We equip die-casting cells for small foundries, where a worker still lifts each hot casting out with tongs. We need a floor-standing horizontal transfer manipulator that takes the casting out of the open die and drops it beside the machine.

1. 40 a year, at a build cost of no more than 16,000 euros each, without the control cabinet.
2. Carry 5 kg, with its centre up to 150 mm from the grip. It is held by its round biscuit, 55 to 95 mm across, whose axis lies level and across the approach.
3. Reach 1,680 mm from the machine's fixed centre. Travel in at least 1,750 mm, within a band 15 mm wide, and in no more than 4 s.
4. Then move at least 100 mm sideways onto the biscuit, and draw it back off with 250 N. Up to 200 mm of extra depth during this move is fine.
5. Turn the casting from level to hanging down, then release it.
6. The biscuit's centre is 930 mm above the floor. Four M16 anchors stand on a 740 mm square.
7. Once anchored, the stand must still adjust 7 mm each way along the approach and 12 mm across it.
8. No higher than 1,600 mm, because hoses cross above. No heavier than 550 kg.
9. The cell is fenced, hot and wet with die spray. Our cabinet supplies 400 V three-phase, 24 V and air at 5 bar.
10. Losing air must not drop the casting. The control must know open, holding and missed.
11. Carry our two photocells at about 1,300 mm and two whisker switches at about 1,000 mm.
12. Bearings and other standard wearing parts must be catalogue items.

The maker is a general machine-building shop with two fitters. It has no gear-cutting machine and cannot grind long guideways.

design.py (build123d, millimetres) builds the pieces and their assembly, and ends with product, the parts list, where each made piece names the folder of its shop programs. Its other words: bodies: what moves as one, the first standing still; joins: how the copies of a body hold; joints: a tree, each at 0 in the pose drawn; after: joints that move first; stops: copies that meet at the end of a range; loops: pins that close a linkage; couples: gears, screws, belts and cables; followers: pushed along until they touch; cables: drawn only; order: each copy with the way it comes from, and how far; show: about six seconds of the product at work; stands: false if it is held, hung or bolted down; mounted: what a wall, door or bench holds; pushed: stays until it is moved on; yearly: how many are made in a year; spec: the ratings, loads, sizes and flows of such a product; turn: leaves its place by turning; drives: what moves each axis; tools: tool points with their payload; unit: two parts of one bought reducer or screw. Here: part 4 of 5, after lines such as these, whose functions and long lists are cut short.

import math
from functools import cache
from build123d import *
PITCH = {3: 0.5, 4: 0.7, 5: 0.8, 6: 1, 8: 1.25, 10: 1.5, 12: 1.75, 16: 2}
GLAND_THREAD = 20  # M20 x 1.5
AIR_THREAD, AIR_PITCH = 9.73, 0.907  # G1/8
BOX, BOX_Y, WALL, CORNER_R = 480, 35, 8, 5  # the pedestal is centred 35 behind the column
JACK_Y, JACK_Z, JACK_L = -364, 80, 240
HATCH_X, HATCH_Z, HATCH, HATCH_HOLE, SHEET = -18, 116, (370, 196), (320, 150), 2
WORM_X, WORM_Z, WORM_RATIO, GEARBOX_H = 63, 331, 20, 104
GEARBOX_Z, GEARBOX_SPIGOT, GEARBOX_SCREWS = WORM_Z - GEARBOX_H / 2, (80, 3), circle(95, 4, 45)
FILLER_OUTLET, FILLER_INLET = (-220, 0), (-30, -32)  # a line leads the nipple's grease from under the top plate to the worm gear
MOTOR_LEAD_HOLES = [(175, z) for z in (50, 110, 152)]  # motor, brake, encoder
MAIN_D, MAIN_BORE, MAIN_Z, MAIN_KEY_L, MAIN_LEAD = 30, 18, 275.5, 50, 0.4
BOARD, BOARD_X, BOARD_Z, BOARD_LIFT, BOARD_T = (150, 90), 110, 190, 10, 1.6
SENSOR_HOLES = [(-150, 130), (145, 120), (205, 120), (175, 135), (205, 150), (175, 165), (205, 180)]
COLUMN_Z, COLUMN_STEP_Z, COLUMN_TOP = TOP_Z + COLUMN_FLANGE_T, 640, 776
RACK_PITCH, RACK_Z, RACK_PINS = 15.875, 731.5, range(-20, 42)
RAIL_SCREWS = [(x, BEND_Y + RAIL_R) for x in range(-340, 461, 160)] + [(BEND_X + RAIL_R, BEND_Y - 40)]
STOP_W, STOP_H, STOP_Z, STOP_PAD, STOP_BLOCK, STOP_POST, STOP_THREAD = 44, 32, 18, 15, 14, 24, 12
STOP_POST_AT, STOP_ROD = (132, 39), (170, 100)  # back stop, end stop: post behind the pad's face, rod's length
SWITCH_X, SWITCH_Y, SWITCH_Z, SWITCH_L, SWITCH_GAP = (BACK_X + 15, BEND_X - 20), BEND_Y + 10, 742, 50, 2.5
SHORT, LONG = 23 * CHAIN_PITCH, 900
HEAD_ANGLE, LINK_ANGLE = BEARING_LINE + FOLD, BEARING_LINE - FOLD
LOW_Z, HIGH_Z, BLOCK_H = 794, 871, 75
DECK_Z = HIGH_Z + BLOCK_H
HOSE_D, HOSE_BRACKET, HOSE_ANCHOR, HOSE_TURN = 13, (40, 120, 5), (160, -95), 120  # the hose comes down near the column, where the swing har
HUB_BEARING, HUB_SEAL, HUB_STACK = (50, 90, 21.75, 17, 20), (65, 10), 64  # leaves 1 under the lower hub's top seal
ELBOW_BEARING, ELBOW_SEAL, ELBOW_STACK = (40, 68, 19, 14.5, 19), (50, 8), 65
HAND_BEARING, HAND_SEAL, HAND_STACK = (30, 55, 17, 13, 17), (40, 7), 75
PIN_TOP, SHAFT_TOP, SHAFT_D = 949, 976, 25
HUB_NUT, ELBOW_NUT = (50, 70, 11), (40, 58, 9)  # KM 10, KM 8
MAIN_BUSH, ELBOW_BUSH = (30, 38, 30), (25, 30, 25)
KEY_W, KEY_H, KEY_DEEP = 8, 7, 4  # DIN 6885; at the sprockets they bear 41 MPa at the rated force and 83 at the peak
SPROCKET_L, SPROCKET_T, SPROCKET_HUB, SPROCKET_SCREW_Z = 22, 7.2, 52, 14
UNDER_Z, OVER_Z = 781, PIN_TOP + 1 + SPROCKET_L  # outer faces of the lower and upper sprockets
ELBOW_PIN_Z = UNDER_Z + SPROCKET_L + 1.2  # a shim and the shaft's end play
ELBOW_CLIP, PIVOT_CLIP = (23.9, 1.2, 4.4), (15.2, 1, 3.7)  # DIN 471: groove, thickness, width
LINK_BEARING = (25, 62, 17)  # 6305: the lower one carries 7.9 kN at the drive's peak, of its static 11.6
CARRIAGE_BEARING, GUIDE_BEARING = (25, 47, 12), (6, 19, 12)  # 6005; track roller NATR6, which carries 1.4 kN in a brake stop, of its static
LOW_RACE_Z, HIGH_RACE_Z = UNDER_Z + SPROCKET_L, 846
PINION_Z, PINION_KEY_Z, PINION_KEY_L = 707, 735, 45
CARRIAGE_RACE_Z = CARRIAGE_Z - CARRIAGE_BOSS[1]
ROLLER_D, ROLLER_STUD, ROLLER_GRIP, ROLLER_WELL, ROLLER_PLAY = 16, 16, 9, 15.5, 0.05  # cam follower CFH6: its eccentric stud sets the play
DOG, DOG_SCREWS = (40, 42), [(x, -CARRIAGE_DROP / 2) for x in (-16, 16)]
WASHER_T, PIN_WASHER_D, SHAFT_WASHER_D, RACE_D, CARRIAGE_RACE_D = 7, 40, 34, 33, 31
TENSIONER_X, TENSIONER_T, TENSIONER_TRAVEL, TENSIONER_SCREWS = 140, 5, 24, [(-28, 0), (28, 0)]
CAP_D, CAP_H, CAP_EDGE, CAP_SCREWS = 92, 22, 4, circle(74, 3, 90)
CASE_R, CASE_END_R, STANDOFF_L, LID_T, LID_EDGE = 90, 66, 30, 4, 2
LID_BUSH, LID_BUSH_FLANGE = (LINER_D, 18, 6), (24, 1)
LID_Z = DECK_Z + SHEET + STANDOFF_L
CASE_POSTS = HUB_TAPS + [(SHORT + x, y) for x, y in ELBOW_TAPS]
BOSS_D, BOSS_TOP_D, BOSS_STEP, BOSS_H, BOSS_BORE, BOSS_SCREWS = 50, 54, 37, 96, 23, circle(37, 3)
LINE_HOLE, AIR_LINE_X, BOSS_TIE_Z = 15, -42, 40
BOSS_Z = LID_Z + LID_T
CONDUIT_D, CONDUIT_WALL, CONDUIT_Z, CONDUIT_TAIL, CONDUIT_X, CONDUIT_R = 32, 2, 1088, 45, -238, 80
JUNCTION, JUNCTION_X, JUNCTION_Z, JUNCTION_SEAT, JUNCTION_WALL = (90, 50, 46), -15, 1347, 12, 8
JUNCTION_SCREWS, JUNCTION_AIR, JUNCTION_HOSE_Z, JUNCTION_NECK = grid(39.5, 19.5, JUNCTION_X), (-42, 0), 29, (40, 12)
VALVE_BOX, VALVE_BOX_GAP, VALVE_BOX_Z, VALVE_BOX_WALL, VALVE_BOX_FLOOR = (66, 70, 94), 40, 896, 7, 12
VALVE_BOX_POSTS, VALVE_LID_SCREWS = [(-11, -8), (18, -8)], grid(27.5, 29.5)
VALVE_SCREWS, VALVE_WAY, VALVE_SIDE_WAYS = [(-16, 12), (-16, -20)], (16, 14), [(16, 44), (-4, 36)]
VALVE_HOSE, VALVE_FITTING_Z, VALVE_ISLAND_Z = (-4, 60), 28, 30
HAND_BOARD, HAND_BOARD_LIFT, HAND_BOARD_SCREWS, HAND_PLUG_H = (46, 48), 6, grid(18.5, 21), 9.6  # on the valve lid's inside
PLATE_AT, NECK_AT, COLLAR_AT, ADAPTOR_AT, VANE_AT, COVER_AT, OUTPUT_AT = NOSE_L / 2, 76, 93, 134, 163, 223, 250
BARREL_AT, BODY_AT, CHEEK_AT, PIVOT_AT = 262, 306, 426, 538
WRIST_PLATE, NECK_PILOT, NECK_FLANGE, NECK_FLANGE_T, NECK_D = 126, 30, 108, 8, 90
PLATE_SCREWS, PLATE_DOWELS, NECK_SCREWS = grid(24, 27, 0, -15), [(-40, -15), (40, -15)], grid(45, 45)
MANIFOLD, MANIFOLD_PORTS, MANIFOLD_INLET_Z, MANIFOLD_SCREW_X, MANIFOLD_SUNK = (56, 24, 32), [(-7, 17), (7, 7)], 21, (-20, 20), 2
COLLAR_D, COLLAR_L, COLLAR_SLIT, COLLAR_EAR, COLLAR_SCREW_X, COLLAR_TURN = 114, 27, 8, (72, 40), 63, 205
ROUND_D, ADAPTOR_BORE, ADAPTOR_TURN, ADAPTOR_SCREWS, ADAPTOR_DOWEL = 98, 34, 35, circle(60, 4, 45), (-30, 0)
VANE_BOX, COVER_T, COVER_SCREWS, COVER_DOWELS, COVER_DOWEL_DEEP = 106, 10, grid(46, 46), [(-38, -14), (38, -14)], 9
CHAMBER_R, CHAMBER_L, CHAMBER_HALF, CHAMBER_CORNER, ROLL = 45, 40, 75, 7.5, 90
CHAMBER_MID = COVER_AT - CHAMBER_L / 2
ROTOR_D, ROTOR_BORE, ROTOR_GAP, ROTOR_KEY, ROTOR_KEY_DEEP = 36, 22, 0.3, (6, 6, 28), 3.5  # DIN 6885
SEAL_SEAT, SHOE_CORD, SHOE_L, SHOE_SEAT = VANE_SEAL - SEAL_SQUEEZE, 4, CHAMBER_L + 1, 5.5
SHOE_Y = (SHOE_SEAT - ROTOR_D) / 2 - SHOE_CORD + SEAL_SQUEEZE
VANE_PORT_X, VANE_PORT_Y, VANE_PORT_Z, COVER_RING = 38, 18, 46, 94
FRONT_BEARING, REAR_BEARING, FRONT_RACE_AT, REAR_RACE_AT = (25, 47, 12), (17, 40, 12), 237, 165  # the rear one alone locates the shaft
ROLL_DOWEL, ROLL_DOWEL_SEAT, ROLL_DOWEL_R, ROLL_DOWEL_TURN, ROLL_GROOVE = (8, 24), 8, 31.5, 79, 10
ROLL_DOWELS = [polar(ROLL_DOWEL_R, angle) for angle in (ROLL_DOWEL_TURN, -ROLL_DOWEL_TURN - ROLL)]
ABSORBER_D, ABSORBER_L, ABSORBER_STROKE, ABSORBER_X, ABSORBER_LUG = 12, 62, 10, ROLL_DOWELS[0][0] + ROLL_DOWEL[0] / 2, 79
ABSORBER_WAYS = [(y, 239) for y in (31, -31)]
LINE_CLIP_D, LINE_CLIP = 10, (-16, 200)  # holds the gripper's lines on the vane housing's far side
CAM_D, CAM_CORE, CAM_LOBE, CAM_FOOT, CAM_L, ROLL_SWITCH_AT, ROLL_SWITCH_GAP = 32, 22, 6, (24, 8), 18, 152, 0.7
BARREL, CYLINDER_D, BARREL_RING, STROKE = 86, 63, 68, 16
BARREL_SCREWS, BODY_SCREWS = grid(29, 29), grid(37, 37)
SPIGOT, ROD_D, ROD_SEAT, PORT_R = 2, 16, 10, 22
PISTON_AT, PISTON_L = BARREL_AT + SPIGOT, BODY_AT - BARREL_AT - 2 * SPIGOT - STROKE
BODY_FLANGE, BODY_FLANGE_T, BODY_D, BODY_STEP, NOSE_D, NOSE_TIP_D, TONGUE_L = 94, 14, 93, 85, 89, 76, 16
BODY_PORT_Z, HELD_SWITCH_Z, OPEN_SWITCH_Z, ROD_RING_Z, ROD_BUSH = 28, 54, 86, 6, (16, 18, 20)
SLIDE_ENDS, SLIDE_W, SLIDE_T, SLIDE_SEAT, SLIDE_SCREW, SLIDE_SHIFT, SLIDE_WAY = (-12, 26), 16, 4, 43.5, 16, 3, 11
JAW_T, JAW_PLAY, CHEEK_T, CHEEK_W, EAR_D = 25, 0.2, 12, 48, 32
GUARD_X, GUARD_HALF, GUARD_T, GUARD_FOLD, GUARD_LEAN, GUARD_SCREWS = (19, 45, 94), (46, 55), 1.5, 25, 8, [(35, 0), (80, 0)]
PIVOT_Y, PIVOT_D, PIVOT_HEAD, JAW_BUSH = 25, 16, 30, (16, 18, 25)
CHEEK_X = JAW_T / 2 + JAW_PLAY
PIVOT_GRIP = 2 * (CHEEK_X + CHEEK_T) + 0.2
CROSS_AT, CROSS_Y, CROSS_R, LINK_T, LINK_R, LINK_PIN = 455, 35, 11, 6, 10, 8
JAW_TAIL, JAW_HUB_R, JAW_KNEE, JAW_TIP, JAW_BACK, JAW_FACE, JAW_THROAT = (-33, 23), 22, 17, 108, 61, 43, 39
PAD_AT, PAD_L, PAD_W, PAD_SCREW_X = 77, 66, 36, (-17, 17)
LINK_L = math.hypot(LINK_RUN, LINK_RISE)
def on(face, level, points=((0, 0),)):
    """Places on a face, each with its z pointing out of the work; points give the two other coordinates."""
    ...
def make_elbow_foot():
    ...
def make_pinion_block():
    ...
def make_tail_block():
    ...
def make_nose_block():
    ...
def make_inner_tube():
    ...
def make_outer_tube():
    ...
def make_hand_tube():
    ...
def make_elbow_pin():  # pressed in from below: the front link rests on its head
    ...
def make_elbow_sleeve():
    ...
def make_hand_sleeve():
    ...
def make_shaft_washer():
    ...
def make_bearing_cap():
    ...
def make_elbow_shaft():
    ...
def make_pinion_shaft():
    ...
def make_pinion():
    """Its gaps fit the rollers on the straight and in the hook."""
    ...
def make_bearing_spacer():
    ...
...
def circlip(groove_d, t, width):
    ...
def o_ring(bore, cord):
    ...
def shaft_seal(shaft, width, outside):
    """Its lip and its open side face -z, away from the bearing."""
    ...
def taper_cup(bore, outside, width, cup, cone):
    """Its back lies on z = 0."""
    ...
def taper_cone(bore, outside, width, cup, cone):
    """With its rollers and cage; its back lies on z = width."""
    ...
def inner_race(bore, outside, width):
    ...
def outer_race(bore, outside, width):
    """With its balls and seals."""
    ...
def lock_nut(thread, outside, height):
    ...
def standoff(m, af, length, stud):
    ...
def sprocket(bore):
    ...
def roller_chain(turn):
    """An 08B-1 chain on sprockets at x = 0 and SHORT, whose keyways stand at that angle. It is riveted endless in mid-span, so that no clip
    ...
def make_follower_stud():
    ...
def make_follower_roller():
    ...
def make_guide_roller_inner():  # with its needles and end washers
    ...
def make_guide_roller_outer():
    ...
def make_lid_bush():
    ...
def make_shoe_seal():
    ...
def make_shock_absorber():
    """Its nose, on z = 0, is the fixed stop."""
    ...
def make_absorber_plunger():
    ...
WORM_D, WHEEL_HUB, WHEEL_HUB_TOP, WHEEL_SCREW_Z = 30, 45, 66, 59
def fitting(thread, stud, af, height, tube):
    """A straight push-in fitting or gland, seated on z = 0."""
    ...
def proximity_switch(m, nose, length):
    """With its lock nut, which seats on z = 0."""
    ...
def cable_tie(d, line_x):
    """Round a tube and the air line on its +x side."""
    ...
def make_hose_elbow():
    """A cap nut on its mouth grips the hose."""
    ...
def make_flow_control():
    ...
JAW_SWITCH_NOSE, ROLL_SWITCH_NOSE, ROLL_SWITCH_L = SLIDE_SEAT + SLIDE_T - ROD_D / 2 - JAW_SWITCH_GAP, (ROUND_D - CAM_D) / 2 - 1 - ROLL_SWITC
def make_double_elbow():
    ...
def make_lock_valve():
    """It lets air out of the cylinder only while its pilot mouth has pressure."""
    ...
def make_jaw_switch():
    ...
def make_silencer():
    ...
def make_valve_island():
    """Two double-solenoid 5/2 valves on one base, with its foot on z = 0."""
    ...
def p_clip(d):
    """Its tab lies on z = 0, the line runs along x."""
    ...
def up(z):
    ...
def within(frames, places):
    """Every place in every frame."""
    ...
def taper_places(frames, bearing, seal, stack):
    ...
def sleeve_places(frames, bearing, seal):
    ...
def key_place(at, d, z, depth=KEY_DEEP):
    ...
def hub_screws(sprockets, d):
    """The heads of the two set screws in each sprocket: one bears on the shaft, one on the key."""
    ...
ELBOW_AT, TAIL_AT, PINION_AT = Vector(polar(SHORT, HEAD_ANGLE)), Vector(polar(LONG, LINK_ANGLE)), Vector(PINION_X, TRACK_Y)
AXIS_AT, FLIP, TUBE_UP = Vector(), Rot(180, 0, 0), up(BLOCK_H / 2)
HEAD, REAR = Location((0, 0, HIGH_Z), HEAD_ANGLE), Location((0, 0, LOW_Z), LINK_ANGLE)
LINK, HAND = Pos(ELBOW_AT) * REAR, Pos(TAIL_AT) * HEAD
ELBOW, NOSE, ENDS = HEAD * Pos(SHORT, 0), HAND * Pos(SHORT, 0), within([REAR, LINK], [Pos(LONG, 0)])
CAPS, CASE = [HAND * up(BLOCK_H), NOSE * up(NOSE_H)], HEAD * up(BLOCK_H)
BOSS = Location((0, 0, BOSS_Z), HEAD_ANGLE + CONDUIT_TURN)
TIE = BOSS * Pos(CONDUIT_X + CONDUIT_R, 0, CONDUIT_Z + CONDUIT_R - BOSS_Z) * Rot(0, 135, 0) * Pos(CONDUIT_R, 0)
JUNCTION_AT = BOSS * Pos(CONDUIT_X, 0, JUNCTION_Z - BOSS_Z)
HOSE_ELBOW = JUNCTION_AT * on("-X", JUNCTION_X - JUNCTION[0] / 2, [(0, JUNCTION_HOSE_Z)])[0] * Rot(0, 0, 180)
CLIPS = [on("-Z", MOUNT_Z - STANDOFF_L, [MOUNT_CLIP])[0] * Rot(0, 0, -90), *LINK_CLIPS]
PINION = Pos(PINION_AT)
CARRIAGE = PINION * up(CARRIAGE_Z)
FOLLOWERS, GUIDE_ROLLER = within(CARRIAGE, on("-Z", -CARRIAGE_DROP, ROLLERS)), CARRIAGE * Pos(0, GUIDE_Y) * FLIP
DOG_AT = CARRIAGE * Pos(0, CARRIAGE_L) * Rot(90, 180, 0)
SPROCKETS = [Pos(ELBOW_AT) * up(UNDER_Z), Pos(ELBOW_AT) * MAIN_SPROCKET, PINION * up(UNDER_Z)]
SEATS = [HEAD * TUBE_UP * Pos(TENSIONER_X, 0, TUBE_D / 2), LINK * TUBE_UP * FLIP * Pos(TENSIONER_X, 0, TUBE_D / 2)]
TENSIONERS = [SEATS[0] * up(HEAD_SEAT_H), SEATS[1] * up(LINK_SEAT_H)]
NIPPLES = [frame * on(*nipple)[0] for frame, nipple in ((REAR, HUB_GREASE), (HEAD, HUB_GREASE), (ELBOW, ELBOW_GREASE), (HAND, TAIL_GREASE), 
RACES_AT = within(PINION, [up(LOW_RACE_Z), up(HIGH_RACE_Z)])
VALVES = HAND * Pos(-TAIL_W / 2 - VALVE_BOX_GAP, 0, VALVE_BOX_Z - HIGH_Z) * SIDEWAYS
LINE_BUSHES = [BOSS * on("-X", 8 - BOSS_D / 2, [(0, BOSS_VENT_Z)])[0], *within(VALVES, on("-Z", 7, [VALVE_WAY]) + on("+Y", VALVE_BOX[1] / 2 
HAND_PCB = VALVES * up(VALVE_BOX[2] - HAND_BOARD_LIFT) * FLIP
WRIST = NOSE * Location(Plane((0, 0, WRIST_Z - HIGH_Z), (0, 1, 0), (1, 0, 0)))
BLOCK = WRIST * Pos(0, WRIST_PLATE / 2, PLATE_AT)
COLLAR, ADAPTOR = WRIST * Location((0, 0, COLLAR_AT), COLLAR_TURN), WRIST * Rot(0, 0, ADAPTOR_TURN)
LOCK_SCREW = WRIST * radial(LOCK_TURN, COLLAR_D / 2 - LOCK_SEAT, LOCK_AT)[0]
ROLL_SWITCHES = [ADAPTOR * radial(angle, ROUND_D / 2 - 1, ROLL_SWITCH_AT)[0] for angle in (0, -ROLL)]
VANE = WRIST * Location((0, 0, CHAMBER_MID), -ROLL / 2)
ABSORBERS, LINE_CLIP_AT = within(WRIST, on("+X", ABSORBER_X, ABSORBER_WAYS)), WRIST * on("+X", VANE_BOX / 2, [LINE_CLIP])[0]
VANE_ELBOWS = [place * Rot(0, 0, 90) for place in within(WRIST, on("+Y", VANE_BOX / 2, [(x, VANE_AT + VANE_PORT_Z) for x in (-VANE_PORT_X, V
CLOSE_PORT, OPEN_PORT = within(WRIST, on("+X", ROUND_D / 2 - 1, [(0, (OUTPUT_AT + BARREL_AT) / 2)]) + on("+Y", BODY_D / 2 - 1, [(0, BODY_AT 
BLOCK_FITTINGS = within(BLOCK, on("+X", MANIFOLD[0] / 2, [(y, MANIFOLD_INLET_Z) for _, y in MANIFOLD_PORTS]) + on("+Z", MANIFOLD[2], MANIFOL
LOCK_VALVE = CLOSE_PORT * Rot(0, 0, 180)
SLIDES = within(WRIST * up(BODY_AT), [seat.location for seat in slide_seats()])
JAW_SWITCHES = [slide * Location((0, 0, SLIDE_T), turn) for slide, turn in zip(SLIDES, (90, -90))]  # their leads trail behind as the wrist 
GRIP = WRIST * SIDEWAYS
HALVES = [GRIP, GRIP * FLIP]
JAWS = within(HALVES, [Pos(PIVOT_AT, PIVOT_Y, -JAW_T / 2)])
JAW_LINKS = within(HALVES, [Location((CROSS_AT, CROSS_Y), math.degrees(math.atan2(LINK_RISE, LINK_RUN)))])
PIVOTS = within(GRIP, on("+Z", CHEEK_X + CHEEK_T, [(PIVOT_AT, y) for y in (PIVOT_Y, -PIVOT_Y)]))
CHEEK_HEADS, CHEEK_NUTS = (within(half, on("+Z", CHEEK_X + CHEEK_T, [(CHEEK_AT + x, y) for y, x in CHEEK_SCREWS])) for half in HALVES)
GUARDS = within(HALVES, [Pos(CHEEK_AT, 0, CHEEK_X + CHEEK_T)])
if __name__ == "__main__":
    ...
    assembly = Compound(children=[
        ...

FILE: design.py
        sleeve_places(ELBOW, ELBOW_BEARING, ELBOW_SEAL)[0] * make_elbow_sleeve(),  # Elbow sleeve-1
        ELBOW * shaft_seal(*ELBOW_SEAL, ELBOW_BEARING[1]),  # Elbow seal-1
        ELBOW * up(ELBOW_STACK) * lock_nut(*ELBOW_NUT),  # Elbow nut-1
        CASE * make_case_floor(),  # Case floor-1
        *[place * standoff(5, 8, STANDOFF_L, 8) for place in within(CASE, on("+Z", SHEET, CASE_POSTS))],  # Case standoff
        CASE * up(SHEET) * make_case_skirt(),  # Case skirt-1
        CASE * up(SHEET + STANDOFF_L) * make_case_lid(),  # Case lid-1
        *[place * flat_screw(5, 12) for place in within(CASE, on("+Z", BOSS_Z - DECK_Z, CASE_POSTS))],  # Case screw
        HEAD * up(OVER_Z - SPROCKET_T / 2 - HIGH_Z) * roller_chain(90 - HEAD_ANGLE),  # Head chain-1
        *[place * make_chain_tensioner() for place in TENSIONERS],  # Chain tensioner
        *[place * ring(6.4, 12, 1.6) for place in within(TENSIONERS, on("+Z", TENSIONER_T, TENSIONER_SCREWS))],  # Tensioner washer
        *[place * button_screw(6, 16) for place in within(TENSIONERS, on("+Z", TENSIONER_T + 1.6, TENSIONER_SCREWS))],  # Tensioner screw
        up(LID_Z - LID_BUSH_FLANGE[1]) * make_lid_bush(),  # Lid bush-1
        TIE * cable_tie(CONDUIT_D, CONDUIT_D / 2 + 3.2),  # Cable tie-1
        BOSS * Location((0, 0, BOSS_TIE_Z), 180) * cable_tie(BOSS_TOP_D, -AIR_LINE_X),  # Boss tie-1
        *[place * ring(11, LINE_HOLE + 0.4, 7) for place in LINE_BUSHES],  # Line bush
        BOSS * make_conduit_boss(),  # Conduit boss-1
        *[place * flat_screw(5, 12) for place in within(BOSS, on("-Z", -LID_T, BOSS_SCREWS))],  # Boss screw
        BOSS * up(CONDUIT_Z - BOSS_Z) * make_conduit(),  # Conduit-1
        BOSS * on("+X", CONDUIT_TAIL, [(0, CONDUIT_Z - BOSS_Z)])[0] * make_tube_plug(),  # Conduit plug-1
        JUNCTION_AT * make_junction_box(),  # Junction box-1
        JUNCTION_AT * on("+X", CONDUIT_D / 2 + 10, [(0, JUNCTION_SEAT / 2)])[0] * set_screw(6, 10),  # Junction set screw-1
        JUNCTION_AT * up(JUNCTION[2]) * make_junction_lid(),  # Junction lid-1
        *[place * button_screw(4, 10) for place in within(JUNCTION_AT, on("+Z", JUNCTION[2] + SHEET, JUNCTION_SCREWS))],  # Junction screw
        HOSE_ELBOW * make_hose_elbow(),  # Hose elbow-1
        JUNCTION_AT * on("-Z", 0, [JUNCTION_AIR])[0] * fitting(AIR_THREAD, 7, 13, 18, 6.1),  # Junction fitting-1

        LINK * make_elbow_foot(),  # Elbow foot-1
        LINK * TUBE_UP * make_inner_tube(),  # Inner tube-1
        SEATS[1] * make_link_seat(),  # Link seat-1
        LINK * Pos(SHORT, 0) * make_pinion_block(),  # Pinion block-1
        LINK * Pos(SHORT, 0) * TUBE_UP * make_outer_tube(),  # Outer tube-1
        LINK * up(BLOCK_H) * make_elbow_pin(),  # Elbow pin-1
        *[place * bush(*ELBOW_BUSH) for place in within(Pos(ELBOW_AT), on("+Z", ELBOW_PIN_Z) + on("-Z", PIN_TOP))],  # Elbow bush
        Pos(ELBOW_AT) * up(UNDER_Z) * make_elbow_shaft(),  # Elbow shaft-1
        *[place * ring(SHAFT_D, 35, 1) for place in within(Pos(ELBOW_AT), on("+Z", LOW_RACE_Z) + on("+Z", PIN_TOP))],  # Elbow shim
        *[place * circlip(*ELBOW_CLIP) for place in within(Pos(ELBOW_AT), on("-Z", UNDER_Z - 0.05) + on("+Z", OVER_Z + 0.05))],  # Elbow circlip
        *[place * sprocket(SHAFT_D) for place in SPROCKETS],  # Sprocket
        *[key_place(at, SHAFT_D, z) * sprocket_key() for at, z in ((ELBOW_AT, UNDER_Z + SPROCKET_L / 2), (ELBOW_AT, OVER_Z - SPROCKET_L / 2), (PINION_AT, UNDER_Z + SPROCKET_L / 2))],  # Sprocket key
        *[place * set_screw(6, 8) for place in hub_screws(SPROCKETS[:2], SHAFT_D)],  # Sprocket set screw
        LINK * up(UNDER_Z + SPROCKET_T / 2 - LOW_Z) * roller_chain(90 - LINK_ANGLE),  # Link chain-1
        *[place * outer_race(*LINK_BEARING) for place in RACES_AT],  # Ball bearing outer
        *[place * inner_race(*LINK_BEARING) for place in RACES_AT],  # Ball bearing inner
        PINION * up(PINION_Z) * make_pinion_shaft(),  # Pinion shaft-1
        RACES_AT[0] * up(LINK_BEARING[2]) * make_bearing_spacer(),  # Bearing spacer-1
        PINION * up(CARRIAGE_RACE_Z + CARRIAGE_BEARING[2]) * make_carriage_spacer(),  # Carriage spacer-1
        PINION * up(CARRIAGE_RACE_Z) * outer_race(*CARRIAGE_BEARING),  # Carriage bearing outer-1
        PINION * up(CARRIAGE_RACE_Z) * inner_race(*CARRIAGE_BEARING),  # Carriage bearing inner-1
        CARRIAGE * make_carriage(),  # Carriage-1
        *[place * make_follower_stud() for place in FOLLOWERS],  # Follower stud
        *[place * make_follower_roller() for place in FOLLOWERS],  # Follower roller
        *[place * hex_nut(6, 10, 5.2) for place in within(FOLLOWERS, on("-Z", -ROLLER_GRIP))],  # Follower nut
        GUIDE_ROLLER * make_guide_roller_outer(),  # Guide bearing outer-1
        GUIDE_ROLLER * make_guide_roller_inner(),  # Guide bearing inner-1
        GUIDE_ROLLER * up(GUIDE_BEARING[2]) * ring(6.4, 12, 1.6),  # Guide bearing washer-1
        GUIDE_ROLLER * up(GUIDE_BEARING[2] + 1.6) * button_screw(6, 20),  # Guide bearing screw-1
        DOG_AT * make_switch_dog(),  # Switch dog-1
        *[place * button_screw(4, 8) for place in within(DOG_AT, on("+Z", SHEET, DOG_SCREWS))],  # Dog screw
        PINION * up(PINION_Z) * make_pinion(),  # Pinion-1
        key_place(PINION_AT, SHAFT_D, PINION_KEY_Z) * parallel_key(KEY_W, KEY_H, PINION_KEY_L),  # Pinion key-1
        PINION * up(PINION_Z) * FLIP * make_shaft_washer(),  # Shaft washer-1
        PINION * up(PINION_Z - WASHER_T) * FLIP * flat_screw(10, 25),  # Pinion screw-1

        HAND * make_tail_block(),  # Tail block-1
        HAND * TUBE_UP * make_hand_tube(),  # Hand tube-1
        NOSE * make_nose_block(),  # Nose block-1
        *[place * taper_cup(*HAND_BEARING) for place in taper_places([HAND, NOSE], HAND_BEARING, HAND_SEAL, HAND_STACK)],  # Hand cup
        *[place * taper_cone(*HAND_BEARING) for place in taper_places([HAND, NOSE], HAND_BEARING, HAND_SEAL, HAND_STACK)],  # Hand cone
        *[place * make_hand_sleeve() for place in sleeve_places([HAND, NOSE], HAND_BEARING, HAND_SEAL)],  # Hand sleeve
        *[place * shaft_seal(*HAND_SEAL, HAND_BEARING[1]) for place in (HAND, NOSE)],  # Hand seal
        *[place * make_bearing_cap() for place in CAPS],  # Bearing cap
        *[place * cap_screw(5, 25) for place in within(CAPS, on("+Z", CAP_H - 6, CAP_SCREWS))],  # Cap screw
        *[place * standoff(6, 10, VALVE_BOX_GAP, 10) for place in within(VALVES, on("+Z", -VALVE_BOX_GAP, VALVE_BOX_POSTS))],  # Valve box standoff
        VALVES * make_valve_box(),  # Valve box-1
        *[place * cap_screw(6, 16) for place in within(VALVES, on("+Z", VALVE_BOX_FLOOR - 6.5, VALVE_BOX_POSTS))],  # Valve box screw
        VALVES * up(VALVE_BOX_FLOOR) * make_valve_island(),  # Valve island-1
        *[place * cap_screw(4, 16) for place in within(VALVES, on("+Z", VALVE_BOX_FLOOR + 8, VALVE_SCREWS))],  # Valve screw
        VALVES * up(VALVE_BOX[2]) * make_valve_lid(),  # Valve lid-1
        *[place * ring(3, 4.2, HAND_BOARD_LIFT + SHEET) for place in within(HAND_PCB, on("+Z", -HAND_BOARD_LIFT - SHEET, HAND_BOARD_SCREWS))],  # Hand board standoff
        HAND_PCB * make_hand_board(),  # Hand board-1
        *[place * button_screw(3, 6) for place in within(HAND_PCB, on("+Z", BOARD_T, HAND_BOARD_SCREWS))],  # Hand board screw
        *[place * button_screw(4, 10) for place in within(VALVES, on("+Z", VALVE_BOX[2] + SHEET, VALVE_LID_SCREWS))],  # Valve lid screw
        *[place * make_silencer() for place in within(VALVES, on("+X", VALVE_BOX[0] / 2, [(0, VALVE_FITTING_Z)]) + on("-X", -VALVE_BOX[0] / 2, [(0, VALVE_FITTING_Z)]))],  # Silencer
        VALVES * on("+Y", VALVE_BOX[1] / 2, [VALVE_HOSE])[0] * fitting(GLAND_THREAD, 7, 24, 24, HOSE_D + 0.2),  # Hose gland-1

        WRIST * up(PLATE_AT) * make_wrist_plate(),  # Wrist plate-1
        *[place * pin(8, 24) for place in within(WRIST, on("+Z", PLATE_AT - 12, PLATE_DOWELS))],  # Wrist dowel
        *[place * cap_screw(8, 25) for place in within(WRIST, on("+Z", NECK_AT - 9, PLATE_SCREWS))],  # Wrist screw
        BLOCK * make_manifold(),  # Manifold-1
        *[place * cap_screw(5, 30) for place in within(BLOCK, on("+Y", MANIFOLD[1] - MANIFOLD_SUNK, [(x, (NECK_AT - PLATE_AT) / 2) for x in MANIFOLD_SCREW_X]))],  # Manifold screw
        *[place * fitting(5, 4, 8, 16.7, 4.1) for place in BLOCK_FITTINGS],  # Air fitting
        WRIST * up(NECK_AT) * make_neck(),  # Neck-1
        *[place * cap_screw(8, 20) for place in within(WRIST, on("+Z", NECK_AT + NECK_FLANGE_T, NECK_SCREWS))],  # Neck screw
        COLLAR * make_collar(),  # Collar-1
        COLLAR * on("-Y", -COLLAR_EAR[1] / 2, [(COLLAR_SCREW_X, COLLAR_L / 2)])[0] * cap_screw(8, 40),  # Collar screw-1
        LOCK_SCREW * cap_screw(6, 25),  # Lock screw-1
        ADAPTOR * Pos(*ADAPTOR_DOWEL, NECK_AT) * pin(6, 20),  # Adaptor dowel-1
        ADAPTOR * up(ADAPTOR_AT) * make_adaptor(),  # Adaptor-1
        *[place * cap_screw(6, 35) for place in within(ADAPTOR, on("-Z", VANE_AT - 23, ADAPTOR_SCREWS))],  # Adaptor screw
        *[place * proximity_switch(8, ROLL_SWITCH_NOSE, ROLL_SWITCH_L) for place in ROLL_SWITCHES],  # Roll switch
        WRIST * up(VANE_AT) * make_vane_housing(),  # Vane housing-1
        *[place * make_flow_control() for place in VANE_ELBOWS],  # Flow control
        OPEN_PORT * make_double_elbow(),  # Air elbow-1
        LOCK_VALVE * make_lock_valve(),  # Lock valve-1
        WRIST * up(COVER_AT - 0.75) * o_ring(COVER_RING, 2),  # Cover O-ring-1
        *[place * pin(6, 20) for place in within(WRIST, on("+Z", COVER_AT - 12, COVER_DOWELS))],  # Cover dowel
        WRIST * up(COVER_AT) * make_vane_cover(),  # Vane cover-1
        *[place * cap_screw(6, 25) for place in within(WRIST, on("+Z", COVER_AT + COVER_T, COVER_SCREWS))],  # Cover screw
        WRIST * up(FRONT_RACE_AT) * outer_race(*FRONT_BEARING),  # Wrist bearing outer-1
        WRIST * up(FRONT_RACE_AT) * inner_race(*FRONT_BEARING),  # Wrist bearing inner-1
        WRIST * up(OUTPUT_AT) * make_vane_shaft(),  # Vane shaft-1
        WRIST * up(REAR_RACE_AT) * outer_race(*REAR_BEARING),  # Rear bearing outer-1
        WRIST * up(REAR_RACE_AT) * inner_race(*REAR_BEARING),  # Rear bearing inner-1
        ADAPTOR * Location((0, 0, REAR_RACE_AT), -ROLL) * FLIP * make_roll_cam(),  # Roll cam-1
        WRIST * up(REAR_RACE_AT - CAM_L) * FLIP * flat_screw(8, 30),  # Vane shaft screw-1
        WRIST * Pos(0, SHOE_Y - (SHOE_SEAT - SHOE_CORD) / 2, CHAMBER_MID) * make_shoe_seal(),  # Shoe seal-1
        VANE * key_place(AXIS_AT, ROTOR_BORE, 0, ROTOR_KEY_DEEP) * parallel_key(*ROTOR_KEY),  # Vane key-1
        VANE * make_vane(),  # Vane-1
        VANE * make_vane_seal(),  # Vane seal-1
        *[place * pin(*ROLL_DOWEL) for place in within(WRIST, on("-Z", OUTPUT_AT + ROLL_DOWEL_SEAT, ROLL_DOWELS))],  # Roll dowel
        *[place * make_shock_absorber() for place in ABSORBERS],  # Shock absorber
        *[place * make_absorber_plunger() for place in (ABSORBERS[0], ABSORBERS[1] * up(-ABSORBER_STROKE))],  # Absorber plunger
        *[place * hex_nut(ABSORBER_D, 18, 6) for place in within(ABSORBERS, [Location((0, 0, VANE_BOX / 2 - ABSORBER_X), 30)])],  # Absorber nut
        LINE_CLIP_AT * p_clip(LINE_CLIP_D),  # Line clip-1
        LINE_CLIP_AT * up(1.5) * button_screw(5, 8),  # Line clip screw-1

        WRIST * up(BARREL_AT) * make_barrel(),  # Barrel-1
        *[WRIST * up(z) * o_ring(BARREL_RING, 2) for z in (BARREL_AT + 0.75, BODY_AT - 0.75)],  # Barrel O-ring
        *[place * cap_screw(6, 16) for place in within(WRIST, on("-Z", OUTPUT_AT + 6.5, BARREL_SCREWS))],  # Barrel screw
        WRIST * up(PISTON_AT) * make_piston(),  # Piston-1
        WRIST * up(PISTON_AT + PISTON_L / 2) * o_ring(57, 3.5),  # Piston seal-1
        WRIST * up(PISTON_AT) * FLIP * flat_screw(8, 25),  # Piston screw-1
        WRIST * up(PISTON_AT + PISTON_L - ROD_SEAT) * make_grip_rod(),  # Grip rod-1
        WRIST * up(PISTON_AT + PISTON_L - ROD_SEAT - 0.75) * o_ring(9, 2),  # Piston O-ring-1
        WRIST * up(BODY_AT) * make_gripper_body(),  # Gripper body-1
        WRIST * up(BODY_AT + ROD_RING_Z) * o_ring(15.5, 2.5),  # Rod seal-1
        WRIST * up(CHEEK_AT + TONGUE_L - ROD_BUSH[2]) * bush(*ROD_BUSH),  # Rod bush-1
        *[place * cap_screw(6, 25) for place in within(WRIST, on("+Z", BODY_AT + BODY_FLANGE_T, BODY_SCREWS))],  # Body screw
        *[place * make_switch_slide() for place in SLIDES],  # Switch slide
        *[place * ring(4.3, 9, 0.8) for place in within(SLIDES, [Pos(SLIDE_SCREW, 0, SLIDE_T)])],  # Slide washer
        *[place * cap_screw(4, 12) for place in within(SLIDES, [Pos(SLIDE_SCREW, 0, SLIDE_T + 0.8)])],  # Slide screw
        *[place * make_jaw_switch() for place in JAW_SWITCHES],  # Jaw switch
        *[place * make_cheek() for place in within(HALVES, [Pos(CHEEK_AT, 0, CHEEK_X)])],  # Cheek
        *[place * ring(8.4, 16, 1.6) for place in CHEEK_HEADS],  # Cheek washer
        *[place * fitted_bolt() for place in within(CHEEK_HEADS, [up(1.6)])],  # Cheek screw
        *[place * ring(6.4, 17, 3) for place in CHEEK_NUTS],  # Cheek nut washer
        *[place * hex_nut(6, 10, 5.2) for place in within(CHEEK_NUTS, [up(3)])],  # Cheek nut
        *[place * make_link_guard() for place in GUARDS],  # Link guard
        *[place * button_screw(4, 8) for place in within(GUARDS, on("+Z", GUARD_T, GUARD_SCREWS))],  # Guard screw
        GRIP * Pos(CROSS_AT, 0, -JAW_T / 2) * make_crosshead(),  # Crosshead-1
        WRIST * up(CROSS_AT + CROSS_R) * cap_screw(8, 30),  # Crosshead screw-1

        *[place * make_jaw_link() for place in within(JAW_LINKS, [up(CHEEK_X), up(-CHEEK_X - LINK_T)])],  # Jaw link
        *[place * pin(LINK_PIN, 36) for place in within(JAW_LINKS, on("+Z", -18, [(0, 0), (LINK_L, 0)]))],  # Link pin
        *[place * make_jaw() for place in JAWS],  # Jaw
        *[place * bush(*JAW_BUSH) for place in JAWS],  # Jaw bush
        *[place * make_jaw_pad() for place in within(JAWS, [Pos(PAD_AT, JAW_FACE, JAW_T / 2)])],  # Jaw pad
        *[place * cap_screw(8, 20) for place in within(JAWS, on("+Y", JAW_BACK - 6, [(PAD_AT + x, JAW_T / 2) for x in PAD_SCREW_X]))],  # Pad screw
        *[place * make_jaw_pivot() for place in PIVOTS],  # Jaw pivot
        *[place * circlip(*PIVOT_CLIP) for place in within(PIVOTS, on("-Z", -PIVOT_GRIP - 0.05))],  # Pivot circlip
    ])


# ---------------------------------------------------------------- pieces

S235, S355, C45, DC01 = "mild steel S235", "structural steel S355", "steel C45", "steel DC01"
ALLOY, ALUMINIUM, STAINLESS = "alloy steel 42CrMo4", "aluminium 6061-T6", "stainless steel 304"
OLIVE, BRIGHT, BLACK, SILVER = "#6e7030 paint", "steel", "blackened steel", "aluminium"

# Count, material and finish of what the shop makes
MADE = {
    "Floor plate": (1, S235, "#35302b paint"), "Guide key": (1, C45, BRIGHT), "Jack bracket": (1, S235, BLACK),
    "Foot flange": (1, S235, OLIVE), "Jack wall": (1, S235, OLIVE), "Lower wall": (3, S235, OLIVE), "Middle flange": (1, S235, OLIVE),
    "Motor wall": (1, S235, OLIVE), "Side wall": (1, S235, OLIVE), "Socket wall": (1, S235, OLIVE), "Hatch wall": (1, S235, OLIVE),
    "Drive shelf": (1, S235, OLIVE), "Lug": (4, S235, OLIVE), "Top plate": (1, S235, BRIGHT), "Access cover": (1, DC01, OLIVE),
    "Motor cover rim": (1, S235, OLIVE), "Motor cover": (1, DC01, OLIVE), "Motor cover end": (1, S235, OLIVE), "Junction board": (1, "FR4", "green plastic"),
    "Column flange": (1, S235, OLIVE), "Column": (1, S355, OLIVE), "Spindle": (1, C45, BRIGHT), "Hub spacer": (1, C45, BRIGHT), "Main shaft": (1, C45, BRIGHT),
    "Bracket base": (1, S235, OLIVE), "Bracket web": (1, S235, OLIVE), "Bracket rib": (2, S235, OLIVE), "Bracket top": (1, S235, OLIVE),
    "Table": (1, S235, BRIGHT), "Rail": (1, C45, BRIGHT), "Stop post": (2, C45, BRIGHT), "Stop block": (2, C45, BRIGHT),
    "Stop pad": (2, "rubber NBR", "black rubber"), "Switch plate": (3, S235, BRIGHT),
    "Post shelf": (1, S235, OLIVE), "Post": (4, STAINLESS, "stainless steel"), "Post cap": (4, ALUMINIUM, SILVER), "Post clamp": (4, ALUMINIUM, SILVER),
    "Hub": (2, S355, BRIGHT), "Head tube": (1, S355, OLIVE), "Elbow block": (1, S355, BRIGHT), "Rear tube": (1, S355, OLIVE), "End block": (2, S355, BRIGHT),
    "Elbow foot": (1, S355, BRIGHT), "Inner tube": (1, S355, OLIVE), "Pinion block": (1, S355, BRIGHT), "Outer tube": (1, S355, OLIVE),
    "Tail block": (1, S355, BRIGHT), "Hand tube": (1, S355, OLIVE), "Nose block": (1, S355, BRIGHT), "Bearing cap": (2, S235, OLIVE),
    "Elbow pin": (1, C45, BRIGHT), "Hand pin": (2, C45, BRIGHT), "Pin washer": (4, C45, BRIGHT), "Shaft washer": (1, C45, BRIGHT),
    "Elbow shaft": (1, C45, BRIGHT), "Pinion shaft": (1, ALLOY, BRIGHT), "Bearing spacer": (1, C45, BRIGHT), "Carriage spacer": (1, C45, BRIGHT), "Carriage": (1, C45, BRIGHT),
    "Case floor": (1, DC01, OLIVE), "Case skirt": (1, DC01, OLIVE), "Case lid": (1, S355, OLIVE),
    "Conduit boss": (1, STAINLESS, "stainless steel"), "Conduit": (1, STAINLESS, "stainless steel"),
    "Junction box": (1, ALUMINIUM, OLIVE), "Junction lid": (1, DC01, OLIVE), "Valve box": (1, ALUMINIUM, OLIVE), "Valve lid": (1, DC01, OLIVE),
    "Wrist plate": (1, ALUMINIUM, SILVER), "Manifold": (1, ALUMINIUM, SILVER), "Neck": (1, S235, OLIVE), "Collar": (1, ALLOY, BLACK), "Adaptor": (1, ALUMINIUM, SILVER),
    "Vane housing": (1, ALUMINIUM, SILVER), "Vane cover": (1, ALUMINIUM, SILVER), "Vane shaft": (1, C45, BRIGHT), "Vane": (1, ALUMINIUM, SILVER), "Vane seal": (1, "rubber NBR", "black rubber"),
    "Barrel": (1, ALUMINIUM, "dark grey anodised aluminium"), "Piston": (1, ALUMINIUM, SILVER), "Grip rod": (1, STAINLESS, "stainless steel"), "Gripper body": (1, ALUMINIUM, SILVER),
    "Cheek": (2, C45, BRIGHT), "Crosshead": (1, C45, BRIGHT), "Jaw link": (4, C45, BRIGHT), "Jaw": (2, C45, BRIGHT), "Jaw pad": (2, C45, BRIGHT), "Jaw pivot": (2, C45, BRIGHT),
    "Hub sleeve": (2, C45, BRIGHT), "Elbow sleeve": (1, C45, BRIGHT), "Hand sleeve": (2, C45, BRIGHT), "Gearbox seat": (1, S355, BRIGHT),
    "Guide tube": (1, STAINLESS, "stainless steel"), "Tube holder": (1, ALUMINIUM, SILVER),
    "Motor shield": (2, DC01, OLIVE), "Column shim": (1, DC01, BRIGHT), "Pinion": (1, C45, BRIGHT), "Switch dog": (1, DC01, BRIGHT),
    "Chain tensioner": (2, C45, BRIGHT), "Head seat": (1, S235, OLIVE), "Link seat": (1, S235, OLIVE), "Roll cam": (1, C45, BRIGHT), "Link guard": (2, DC01, OLIVE),
    "Hose bracket": (1, S235, OLIVE), "Switch slide": (2, S235, BRIGHT), "Hand board": (1, "FR4", "green plastic"),
}


def thread(male, d, start, end, pitch=None):
    """A thread along z, or between two points."""
    a, b = ([0, 0, v] if isinstance(v, (int, float)) else list(v) for v in (start, end))
    return {"male": male, "d": d, "pitch": pitch or PITCH[d], "from": a, "to": b}


def unit(name, material="steel", finish="steel", grams=None, threads=None):
    return {k: v for k, v in dict(bought=name, material=material, finish=finish, grams=grams, threads=threads).items() if v}


def bearing(name, grams):
    return unit("single-row tapered roller bearing " + name, "bearing steel 100Cr6", "ground steel", grams)


def post(m, af, length, stud):
    name = f"male-female hexagon standoff M{m} x {length} + {stud}, {af} across flats, steel"
    return unit(name, "steel", "zinc steel", None, [thread(True, m, 0, -stud), thread(False, m, length, length - min(3 * m, length - 2))])


def brass(name, d, pitch, stud):
    return unit(name, "brass", "nickel", None, [thread(True, d, 0, -stud, pitch)])


def seal(size):
    return unit(f"rotary shaft seal {size}, type A, nbr", "rubber NBR", "black rubber")


def clip(size):
    return unit(f"external retaining ring DIN 471, {size}", "spring steel", BLACK) | {"flexible": True}


def key(size, form="A"):
    return unit(f"parallel key DIN6885 {form} {size}, steel C45", C45)


def bored_sprocket(bore):
    rim, z = SPROCKET_HUB / 2, SPROCKET_SCREW_Z
    taps = [thread(False, 6, (-rim, 0, z), (-bore / 2, 0, z)), thread(False, 6, (0, rim, z), (0, bore / 2 + 3.3, z))]
    return unit(f"sprocket 08B-1, 20 teeth, bore {bore} with keyway and two M6 holes", threads=taps)


def proximity(m, reach, grams, start, end, more=""):
    return unit(f"inductive proximity switch M{m} x 1, 24 V PNP, {reach} mm{more}", "brass", "nickel", grams, [thread(True, m, start, end, 1)])


DRIVE_NAME = ("geared brake motor: worm gearbox size 63, 20:1, hollow output bored 30, with coupling housing and IEC 71 motor, "
              "0.37 kW 400 V 1380 rpm, 4 N m spring brake 24 V, 1024-line encoder")
CHAIN_NAME, LINK_BEARING_NAME = "roller chain 08B-1, simplex, 66 pitches, riveted endless", "deep groove ball bearing 6305-2RS, 25 x 62 x 17"
FOLLOWER_NAME, GUIDE_NAME = "eccentric cam follower CFH6, 16 x 11, stud M6, 0.25 off centre", "yoke track roller NATR6-PP, 6 x 19 x 12, crowned, static 4.4 kN"
ABSORBER_NAME = "hydraulic shock absorber M12 x 1, stroke 10, 9 J, with return spring and fixed stop"
HUB_NAME, ELBOW_NAME, HAND_NAME = "30210, 50 x 90 x 21.75", "32008, 40 x 68 x 19", "32006, 30 x 55 x 17"

# Count and name of what is bought.
# Screws, studs and nuts of the drive and the arm are set with threadlocker, which isn't listed as a join
BOUGHT = {
    "Guide screw": (3, "ISO10642 M6x16"), "Foot washer": (4, "ISO7089 M16"), "Foot screw": (4, "ISO4762 M16x45"), "Jack screw": (2, "ISO4762 M8x25"),
    "Jack rod": (1, f"ROD M16x{JACK_L}"), "Jack nut": (4, "ISO4032 M16"), "Coupling nut": (1, unit("coupling nut DIN 6334 M16 x 48", threads=[thread(False, 16, 0, 48)])),
    "Way tenon": (2, unit("fixture tenon 16 x 10 x 36, counterbored for M5", C45)), "Way screw": (2, "ISO4762 M5x12"),
    "Catch washer": (4, "ISO7089 M16"), "Catch screw": (4, "ISO4762 M16x20"),
    "Lug washer": (4, "ISO7089 M16"), "Lug screw": (4, "ISO4762 M16x35"), "Lug set screw": (4, "ISO4026 M8x16"),
    "Access screw": (4, "ISO7380 M5x10"), "Motor cover screw": (6, "ISO4762 M5x10"), "Board standoff": (4, post(3, 5.5, BOARD_LIFT, 6)), "Board screw": (4, "ISO4762 M3x6"),
    "Power socket": (1, brass("M23 power connector, panel, M20 x 1.5, 3 + PE, 630 V 20 A", GLAND_THREAD, 1.5, 10)),
    "Signal socket": (1, brass("M27 signal connector, panel, M20 x 1.5, 26 pins, 63 V 7 A", GLAND_THREAD, 1.5, 10)),
    "Air inlet": (1, brass("push-in bulkhead union M12, 6 mm tube", 12, PITCH[12], WALL + 12)),
    "Cable gland": (len(MOTOR_LEAD_HOLES + SENSOR_HOLES), brass("cable gland M16 x 1.5 for cable of 4 to 7", 16, 1.5, 8)),
    "Lid bush": (1, unit("flanged plain bush 16 x 18 x 6, flange 24, plastic", "acetal (POM)", "grey plastic")), "Line bush": (len(LINE_BUSHES), unit("rubber cable bush 15 x 11 x 7", "rubber EPDM", "black rubber")),
    "Cable tie": (1, unit("nylon tie 4 x 150", "PA6", "white plastic") | {"flexible": True}), "Boss tie": (1, unit("nylon tie 4 x 250", "PA6", "white plastic") | {"flexible": True}),
    "Motor housing": (1, unit(DRIVE_NAME, "aluminium", "grey paint", 4300)),
    "Motor rotor": (1, unit(DRIVE_NAME, grams=2000)), "Motor brake": (1, unit(DRIVE_NAME, "steel", BLACK, 900)),
    "Motor cowl": (1, unit(DRIVE_NAME, "steel", "grey paint", 480)), "Motor encoder": (1, unit(DRIVE_NAME, "aluminium", "black plastic", 250)),
    "Coupling": (1, unit(DRIVE_NAME, "aluminium", SILVER, 170)), "Shield screw": (4, "ISO7380 M5x8"),
    "Gearbox case": (1, unit(DRIVE_NAME, "aluminium", "grey paint", 4200, [thread(False, 8, (x, y, -GEARBOX_H / 2), (x, y, 17 - GEARBOX_H / 2)) for x, y in GEARBOX_SCREWS]
                             + [thread(False, 5, (*FILLER_INLET, GEARBOX_H / 2), (*FILLER_INLET, GEARBOX_H / 2 - 8))])),
    "Filler nipple": (1, unit("cone-head grease nipple M6 x 1, with its red dust cap", "steel", "#c0281e plastic", 4, [thread(True, 6, 0, -5.5)])),
    "Filler fitting": (2, brass("push-in fitting M5 for a 4 mm grease line", 5, PITCH[5], 4)),
    "Gearbox worm": (1, unit(DRIVE_NAME, grams=800)),
    "Gearbox wheel": (1, unit(DRIVE_NAME, "phosphor bronze", "bronze", 2300, [thread(False, 6, (-WHEEL_HUB / 2, 0, WHEEL_SCREW_Z), (-MAIN_D / 2, 0, WHEEL_SCREW_Z))])),
    "Gearbox washer": (4, "ISO7089 M8"), "Gearbox screw": (4, "ISO4762 M8x40"), "Seat washer": (4, "ISO7089 M8"), "Seat screw": (4, "ISO4762 M8x20"),
    "Wheel set screw": (1, "ISO4026 M6x8"), "Wheel key": (1, key("8 x 7 x 50")), "Main key": (1, key("8 x 7 x 22", "B")),
    "Main shim": (1, unit("shim ring 30 x 42 x 1, steel, DIN 988")), "Main sprocket": (1, bored_sprocket(MAIN_D)),
    "Main set screw": (2, "ISO4026 M6x8"), "Holder screw": (2, "ISO4762 M5x25"), "Holder set screw": (1, "ISO4026 M6x8"), "Clip standoff": (1, post(5, 8, STANDOFF_L, 8)),
    "Earth washer": (1, unit("serrated lock washer DIN 6798 A6", finish="zinc steel")), "Earth lug": (1, unit("crimp ring terminal M6, 1.5 mm2", "copper", "tin")), "Earth screw": (1, "ISO4762 M6x8"),
    "Column washer": (4, "ISO7089 M12"), "Column screw": (4, "ISO4762 M12x30"), "Spindle screw": (6, "ISO4762 M8x20"), "Main bush": (1, unit("sintered bronze bush 30 x 38 x 30", "sintered bronze", "bronze")),
    "Hub nut": (1, unit("bearing lock nut KM 10, M50 x 1.5", threads=[thread(False, HUB_NUT[0], 0, HUB_NUT[2], 1.5)])),
    "Bracket washer": (6, "ISO7089 M10"), "Bracket screw": (6, "ISO4762 M10x25"), "Bracket dowel": (2, "ISO2338 8x24"), "Table screw": (8, "ISO4762 M8x30"), "Table dowel": (2, "ISO2338 8x24"),
    "Rail screw": (len(RAIL_SCREWS), "ISO4762 M6x25"), "Rack chain": (1, unit("roller chain ANSI 50, 61 pitches, with A-1 attachments on the outer links")), "Rack screw": (len(RACK_PINS[1:-1:2]), "ISO7380 M4x10"),
    "Stop screw": (4, "ISO4762 M6x45"), "Back stop rod": (1, f"ROD M10x{STOP_ROD[0]}"), "End stop rod": (1, f"ROD M10x{STOP_ROD[1]}"), "Stop nut": (4, "ISO4032 M10"),
    "Switch screw": (6, "ISO4762 M5x16"), "End switch": (3, proximity(12, 4, 30, 0, -SWITCH_L)), "Switch nut": (3, "ISO4035 M12x1"),
    "Post shelf washer": (4, "ISO7089 M10"), "Post shelf screw": (4, "ISO4762 M10x25"), "Post screw": (4, "ISO4762 M10x30"), "Clamp set screw": (8, "ISO4026 M6x10"), "Sensor screw": (8, "ISO4762 M5x12"),
    "Photocell": (2, unit("diffuse photoelectric switch 24 V PNP on its foot", "zinc", "grey plastic", 70)),
    "Feeler switch": (2, unit("limit switch with whisker, 24 V 2 A, on its foot", "zinc", SILVER, 160)),
    "Hub cup": (4, bearing(HUB_NAME, 178)), "Hub cone": (4, bearing(HUB_NAME, 362)), "Hub seal": (3, seal("65 x 90 x 10")),
    "Grease nipple": (len(NIPPLES), unit("cone-head grease nipple M6 x 1, 7 across flats", "steel", "zinc steel", None, [thread(True, 6, 0, -5.5)])),
    "Elbow cup": (2, bearing(ELBOW_NAME, 90)), "Elbow cone": (2, bearing(ELBOW_NAME, 180)), "Elbow seal": (1, seal("50 x 68 x 8")),
    "Hand cup": (4, bearing(HAND_NAME, 58)), "Hand cone": (4, bearing(HAND_NAME, 112)), "Hand seal": (2, seal("40 x 55 x 7")),
    "Elbow nut": (1, unit("bearing lock nut KM 8, M40 x 1.5", threads=[thread(False, ELBOW_NUT[0], 0, ELBOW_NUT[2], 1.5)])),
    "Hose clip": (len(CLIPS), unit("steel hose clip 13 mm, band 12 wide, M5", finish="zinc steel")), "Hose clip screw": (len(CLIPS), "ISO7380 M5x8"), "Pin screw": (4, "ISO10642 M10x25"),
    "Case standoff": (6, post(5, 8, STANDOFF_L, 8)), "Case screw": (6, "ISO10642 M5x12"), "Boss screw": (3, "ISO10642 M5x12"),
    "Head chain": (1, unit(CHAIN_NAME, grams=590)), "Link chain": (1, unit(CHAIN_NAME, grams=590)), "Tensioner washer": (4, "ISO7089 M6"), "Tensioner screw": (4, "ISO7380 M6x16"),
    "Conduit plug": (1, unit("tube end plug for round tube 32 x 2", "LDPE", "black plastic")), "Junction set screw": (1, "ISO4026 M6x10"), "Junction screw": (4, "ISO7380 M4x10"),
    "Hose elbow": (1, brass("elbow gland M20 x 1.5 for 13 mm flexible conduit", GLAND_THREAD, 1.5, 8)), "Hose gland": (1, brass("gland M20 x 1.5 for 13 mm flexible conduit", GLAND_THREAD, 1.5, 7)),
    "Junction fitting": (1, brass("push-in bulkhead reducer G1/8, 6 mm tube outside, 4 mm inside", AIR_THREAD, AIR_PITCH, 7)),
    "Elbow bush": (2, unit("sintered bronze bush 25 x 30 x 25", "sintered bronze", "bronze")), "Elbow shim": (2, unit("shim ring 25 x 35 x 1, steel, DIN 988")),
    "Elbow circlip": (2, clip("25 x 1.2")),
    "Sprocket": (3, bored_sprocket(SHAFT_D)), "Sprocket key": (3, key("8 x 7 x 22", "B")), "Sprocket set screw": (4, "ISO4026 M6x8"), "Pinion key": (1, key("8 x 7 x 45")), "Pinion screw": (1, "ISO10642 M10x25"),
    "Ball bearing outer": (2, unit(LINK_BEARING_NAME, "bearing steel 100Cr6", "ground steel", 170)), "Ball bearing inner": (2, unit(LINK_BEARING_NAME, "bearing steel 100Cr6", "ground steel", 65)),
    "Carriage bearing outer": (1, "BEARING 6005"), "Carriage bearing inner": (1, "BEARING 6005"),
    "Follower stud": (2, unit(FOLLOWER_NAME, "bearing steel 100Cr6", threads=[thread(True, 6, -8, -ROLLER_STUD)])), "Follower roller": (2, unit(FOLLOWER_NAME, "bearing steel 100Cr6")), "Follower nut": (2, "ISO4032 M6"),
    "Guide bearing outer": (1, unit(GUIDE_NAME, "bearing steel 100Cr6", "ground steel")), "Guide bearing inner": (1, unit(GUIDE_NAME, "bearing steel 100Cr6", "ground steel")),
    "Guide bearing washer": (1, "ISO7089 M6"), "Guide bearing screw": (1, "ISO7380 M6x20"), "Dog screw": (2, "ISO7380 M4x8"),
    "Cap screw": (6, "ISO4762 M5x25"), "Valve box standoff": (2, post(6, 10, VALVE_BOX_GAP, 10)), "Valve box screw": (2, "ISO4762 M6x16"),
    "Valve island": (1, unit("two 5/2 double-solenoid valves 10 mm on a base, 24 V 1 W a coil, 8 bar, with a five-core lead", "aluminium", SILVER, 95)), "Valve screw": (2, "ISO4762 M4x16"), "Valve lid screw": (4, "ISO7380 M4x10"),
    "Silencer": (2, brass("exhaust silencer G1/8", AIR_THREAD, AIR_PITCH, 6)), "Hand board standoff": (4, "STANDOFF M3x8"), "Hand board screw": (4, "ISO7380 M3x6"),
    "Wrist dowel": (2, "ISO2338 8x24"), "Wrist screw": (4, "ISO4762 M8x25"), "Manifold screw": (2, "ISO4762 M5x30"), "Neck screw": (4, "ISO4762 M8x20"),
    "Air fitting": (4, brass("push-in pneumatic fitting M5, 4 mm tube", 5, PITCH[5], 4)), "Air elbow": (1, brass("push-in pneumatic double elbow M5, two 4 mm tubes", 5, PITCH[5], 4)),
    "Lock valve": (1, brass("pilot-operated check valve M5, push-in for 4 mm tube, 10 bar", 5, PITCH[5], 4)),
    "Flow control": (2, brass("meter-out flow control elbow M5, 4 mm tube", 5, PITCH[5], 4)), "Shoe seal": (1, unit("round sealing cord 4, cut 41 long", "rubber NBR", "black rubber")),
    "Collar screw": (1, "ISO4762 M8x40"), "Lock screw": (1, "ISO4762 M6x25"), "Adaptor dowel": (1, "ISO2338 6x20"), "Roll switch": (2, proximity(8, 1.5, 15, 0, -ROLL_SWITCH_NOSE)),
    "Rear bearing outer": (1, "BEARING 6203"), "Rear bearing inner": (1, "BEARING 6203"),
    "Adaptor screw": (4, "ISO4762 M6x35"), "Cover O-ring": (1, "ORING 94x2"), "Cover dowel": (2, "ISO2338 6x20"), "Cover screw": (4, "ISO4762 M6x25"),
    "Wrist bearing outer": (1, "BEARING 6005"), "Wrist bearing inner": (1, "BEARING 6005"), "Vane shaft screw": (1, "ISO10642 M8x30"), "Vane key": (1, key("6 x 6 x 28")),
    "Roll dowel": (2, unit("hardened dowel pin 8 m6 x 24, steel, ISO 8734", "hardened steel, 60 HRC", "ground steel")), "Absorber nut": (2, "ISO4035 M12x1"),
    "Shock absorber": (2, unit(ABSORBER_NAME, "steel", BLACK, 36, [thread(True, ABSORBER_D, 3, ABSORBER_L, 1)])), "Absorber plunger": (2, unit(ABSORBER_NAME, "steel", "ground steel", 3)),
    "Line clip": (1, unit("steel hose clip 10 mm, band 12 wide, M5", finish="zinc steel")), "Line clip screw": (1, "ISO7380 M5x8"), "Slide washer": (2, "ISO7089 M4"), "Slide screw": (2, "ISO4762 M4x12"),
    "Barrel O-ring": (2, "ORING 68x2"), "Barrel screw": (4, "ISO4762 M6x16"), "Piston seal": (1, "ORING 57x3.5"), "Piston O-ring": (1, "ORING 9x2"), "Piston screw": (1, "ISO10642 M8x25"), "Rod seal": (1, "ORING 15.5x2.5"),
    "Rod bush": (1, unit("wrapped composite bush 16 x 18 x 20")), "Body screw": (4, "ISO4762 M6x25"),
    "Jaw switch": (2, proximity(8, 2, 20, 0, -JAW_SWITCH_NOSE, ", with angled plug")), "Guard screw": (4, "ISO7380 M4x8"),
    "Cheek screw": (2, unit("shoulder screw 8 x 50, M6, ISO 7379, 12.9", "steel", BLACK, None, [thread(True, 6, -52.6, -61)])), "Cheek washer": (2, "ISO7089 M8"),
    "Cheek nut washer": (2, unit("heavy washer DIN 6340, 6.4 x 17 x 3", "steel", BLACK)), "Cheek nut": (2, "ISO4032 M6"),
    "Crosshead screw": (1, "ISO4762 M8x30"), "Link pin": (4, "ISO2338 8x36"), "Jaw bush": (2, unit("wrapped composite bush 16 x 18 x 25")),
    "Pad screw": (4, "ISO4762 M8x20"), "Pivot circlip": (2, clip("16 x 1")),
}

PIECES = {name: {"folder": name.lower().replace(" ", "_"), "material": material, "finish": finish} for name, (_, material, finish) in MADE.items()}
PIECES |= {name: {"bought": entry} if isinstance(entry, str) else entry for name, (_, entry) in BOUGHT.items()}
PIECES["Spindle"]["threads"] = [thread(True, HUB_NUT[0], PIN_TOP - COLUMN_TOP, HIGH_Z + HUB_STACK - COLUMN_TOP - 1, 1.5)]
PIECES["Stop block"]["threads"] = [thread(False, 10, (STOP_BLOCK / 2, 0, STOP_Z), (-STOP_BLOCK / 2, 0, STOP_Z))]
PIECES["Vane cover"]["threads"] = [thread(False, ABSORBER_D, *[(x, y, z - COVER_AT) for x in (VANE_BOX / 2, ABSORBER_X)], 1) for y, z in ABSORBER_WAYS]
PIECES["Elbow pin"]["threads"] = [thread(True, ELBOW_NUT[0], PIN_TOP - LOW_Z - BLOCK_H, HIGH_Z + ELBOW_STACK - LOW_Z - BLOCK_H - 1, 1.5)]


def each(names):
    """The copies in a list such as "Hub-1, Hub seal"; a name without a number stands for all its copies."""
    copies = []
    for name in names.split(", "):
        copies += [f"{name}-{k + 1}" for k in range((MADE | BOUGHT)[name][0])] if name in PIECES else [name]
    return copies


def joined(how, *rows):
    """In each row, the first names are joined to the second: in pairs, or all to one."""
    return [[a, b, how] for first, second in rows for a, b in zip(each(first), each(second) * len(each(first)))]


# ---------------------------------------------------------------- order of assembly

def way(frame, x, y, z):
    return [round(v, 6) for v in (frame * Pos(x, y, z)).position - frame.position]


def spot(frame, x=0, y=0, z=0):
    return [round(v, 4) for v in (frame * Pos(x, y, z)).position]


UP, DOWN, FRONT, BACK, LEFT, RIGHT = [0, 0, 1], [0, 0, -1], [0, -1, 0], [0, 1, 0], [-1, 0, 0], [1, 0, 0]
AHEAD, ASTERN, FAR, NEAR = way(HEAD, 1, 0, 0), way(HEAD, -1, 0, 0), way(HEAD, 0, 1, 0), way(HEAD, 0, -1, 0)
OUTWARD = way(LINK, 1, 0, 0)


def put(names, side=None, travel=60, **more):
    return {"put": each(names), **({"from": side, "travel": travel} if side else {}), **more}


def apart(name, places, travel=40):
    """Each copy comes in along the z of its own place."""
    return [put(copy, way(place, 0, 0, 1), travel) for copy, place in zip(each(name), places)]


def group(name, *steps):
    return {"group": name, "steps": list(steps)}


def tapers(kind, number):
    """What goes into a block before it is set on its pin."""
    return [put(f"{kind} cup-{2 * number - 1}, {kind} cone-{2 * number - 1}", DOWN), put(f"{kind} seal-{number}", DOWN), put(f"{kind} cup-{2 * number}", UP)]


def upper_cone(kind, number, travel=90):
    return [put(f"{kind} sleeve-{number}", UP, travel), put(f"{kind} cone-{2 * number}", UP, travel)]


def tensioned(k, side):
    return [put(f"Chain tensioner-{k}", side, 30), *[put(f"Tensioner {name}-{2 * k - 1}, Tensioner {name}-{2 * k}", side, 30) for name in ("washer", "screw")]]


GREASED, SPROCKET_SCREWS = apart("Grease nipple", NIPPLES, 20), apart("Sprocket set screw", hub_screws(SPROCKETS[:2], SHAFT_D), 12)


def keyed(name):
    return put(name, BACK, 30)


ORDER = [
    put("Floor plate"), put("Guide key", UP), put("Guide screw", UP),
    group("lower box", put("Foot flange"), put("Jack wall", UP), put("Lower wall-1", RIGHT), put("Lower wall-2", BACK), put("Lower wall-3", LEFT), put("Middle flange", UP)),
    put("@lower box", UP),
    group("jack", put("Jack rod"), put("Coupling nut", BACK, 130), put("Jack nut-2", BACK), put("Jack nut-3", FRONT, 100)),
    put("@jack", FRONT, 100), put("Jack nut-1", BACK), put("Jack bracket", FRONT, 100), put("Jack screw", UP), put("Jack nut-4", FRONT),
    put("Foot washer", UP), put("Foot screw", UP), put("Way tenon", UP), put("Way screw", UP),
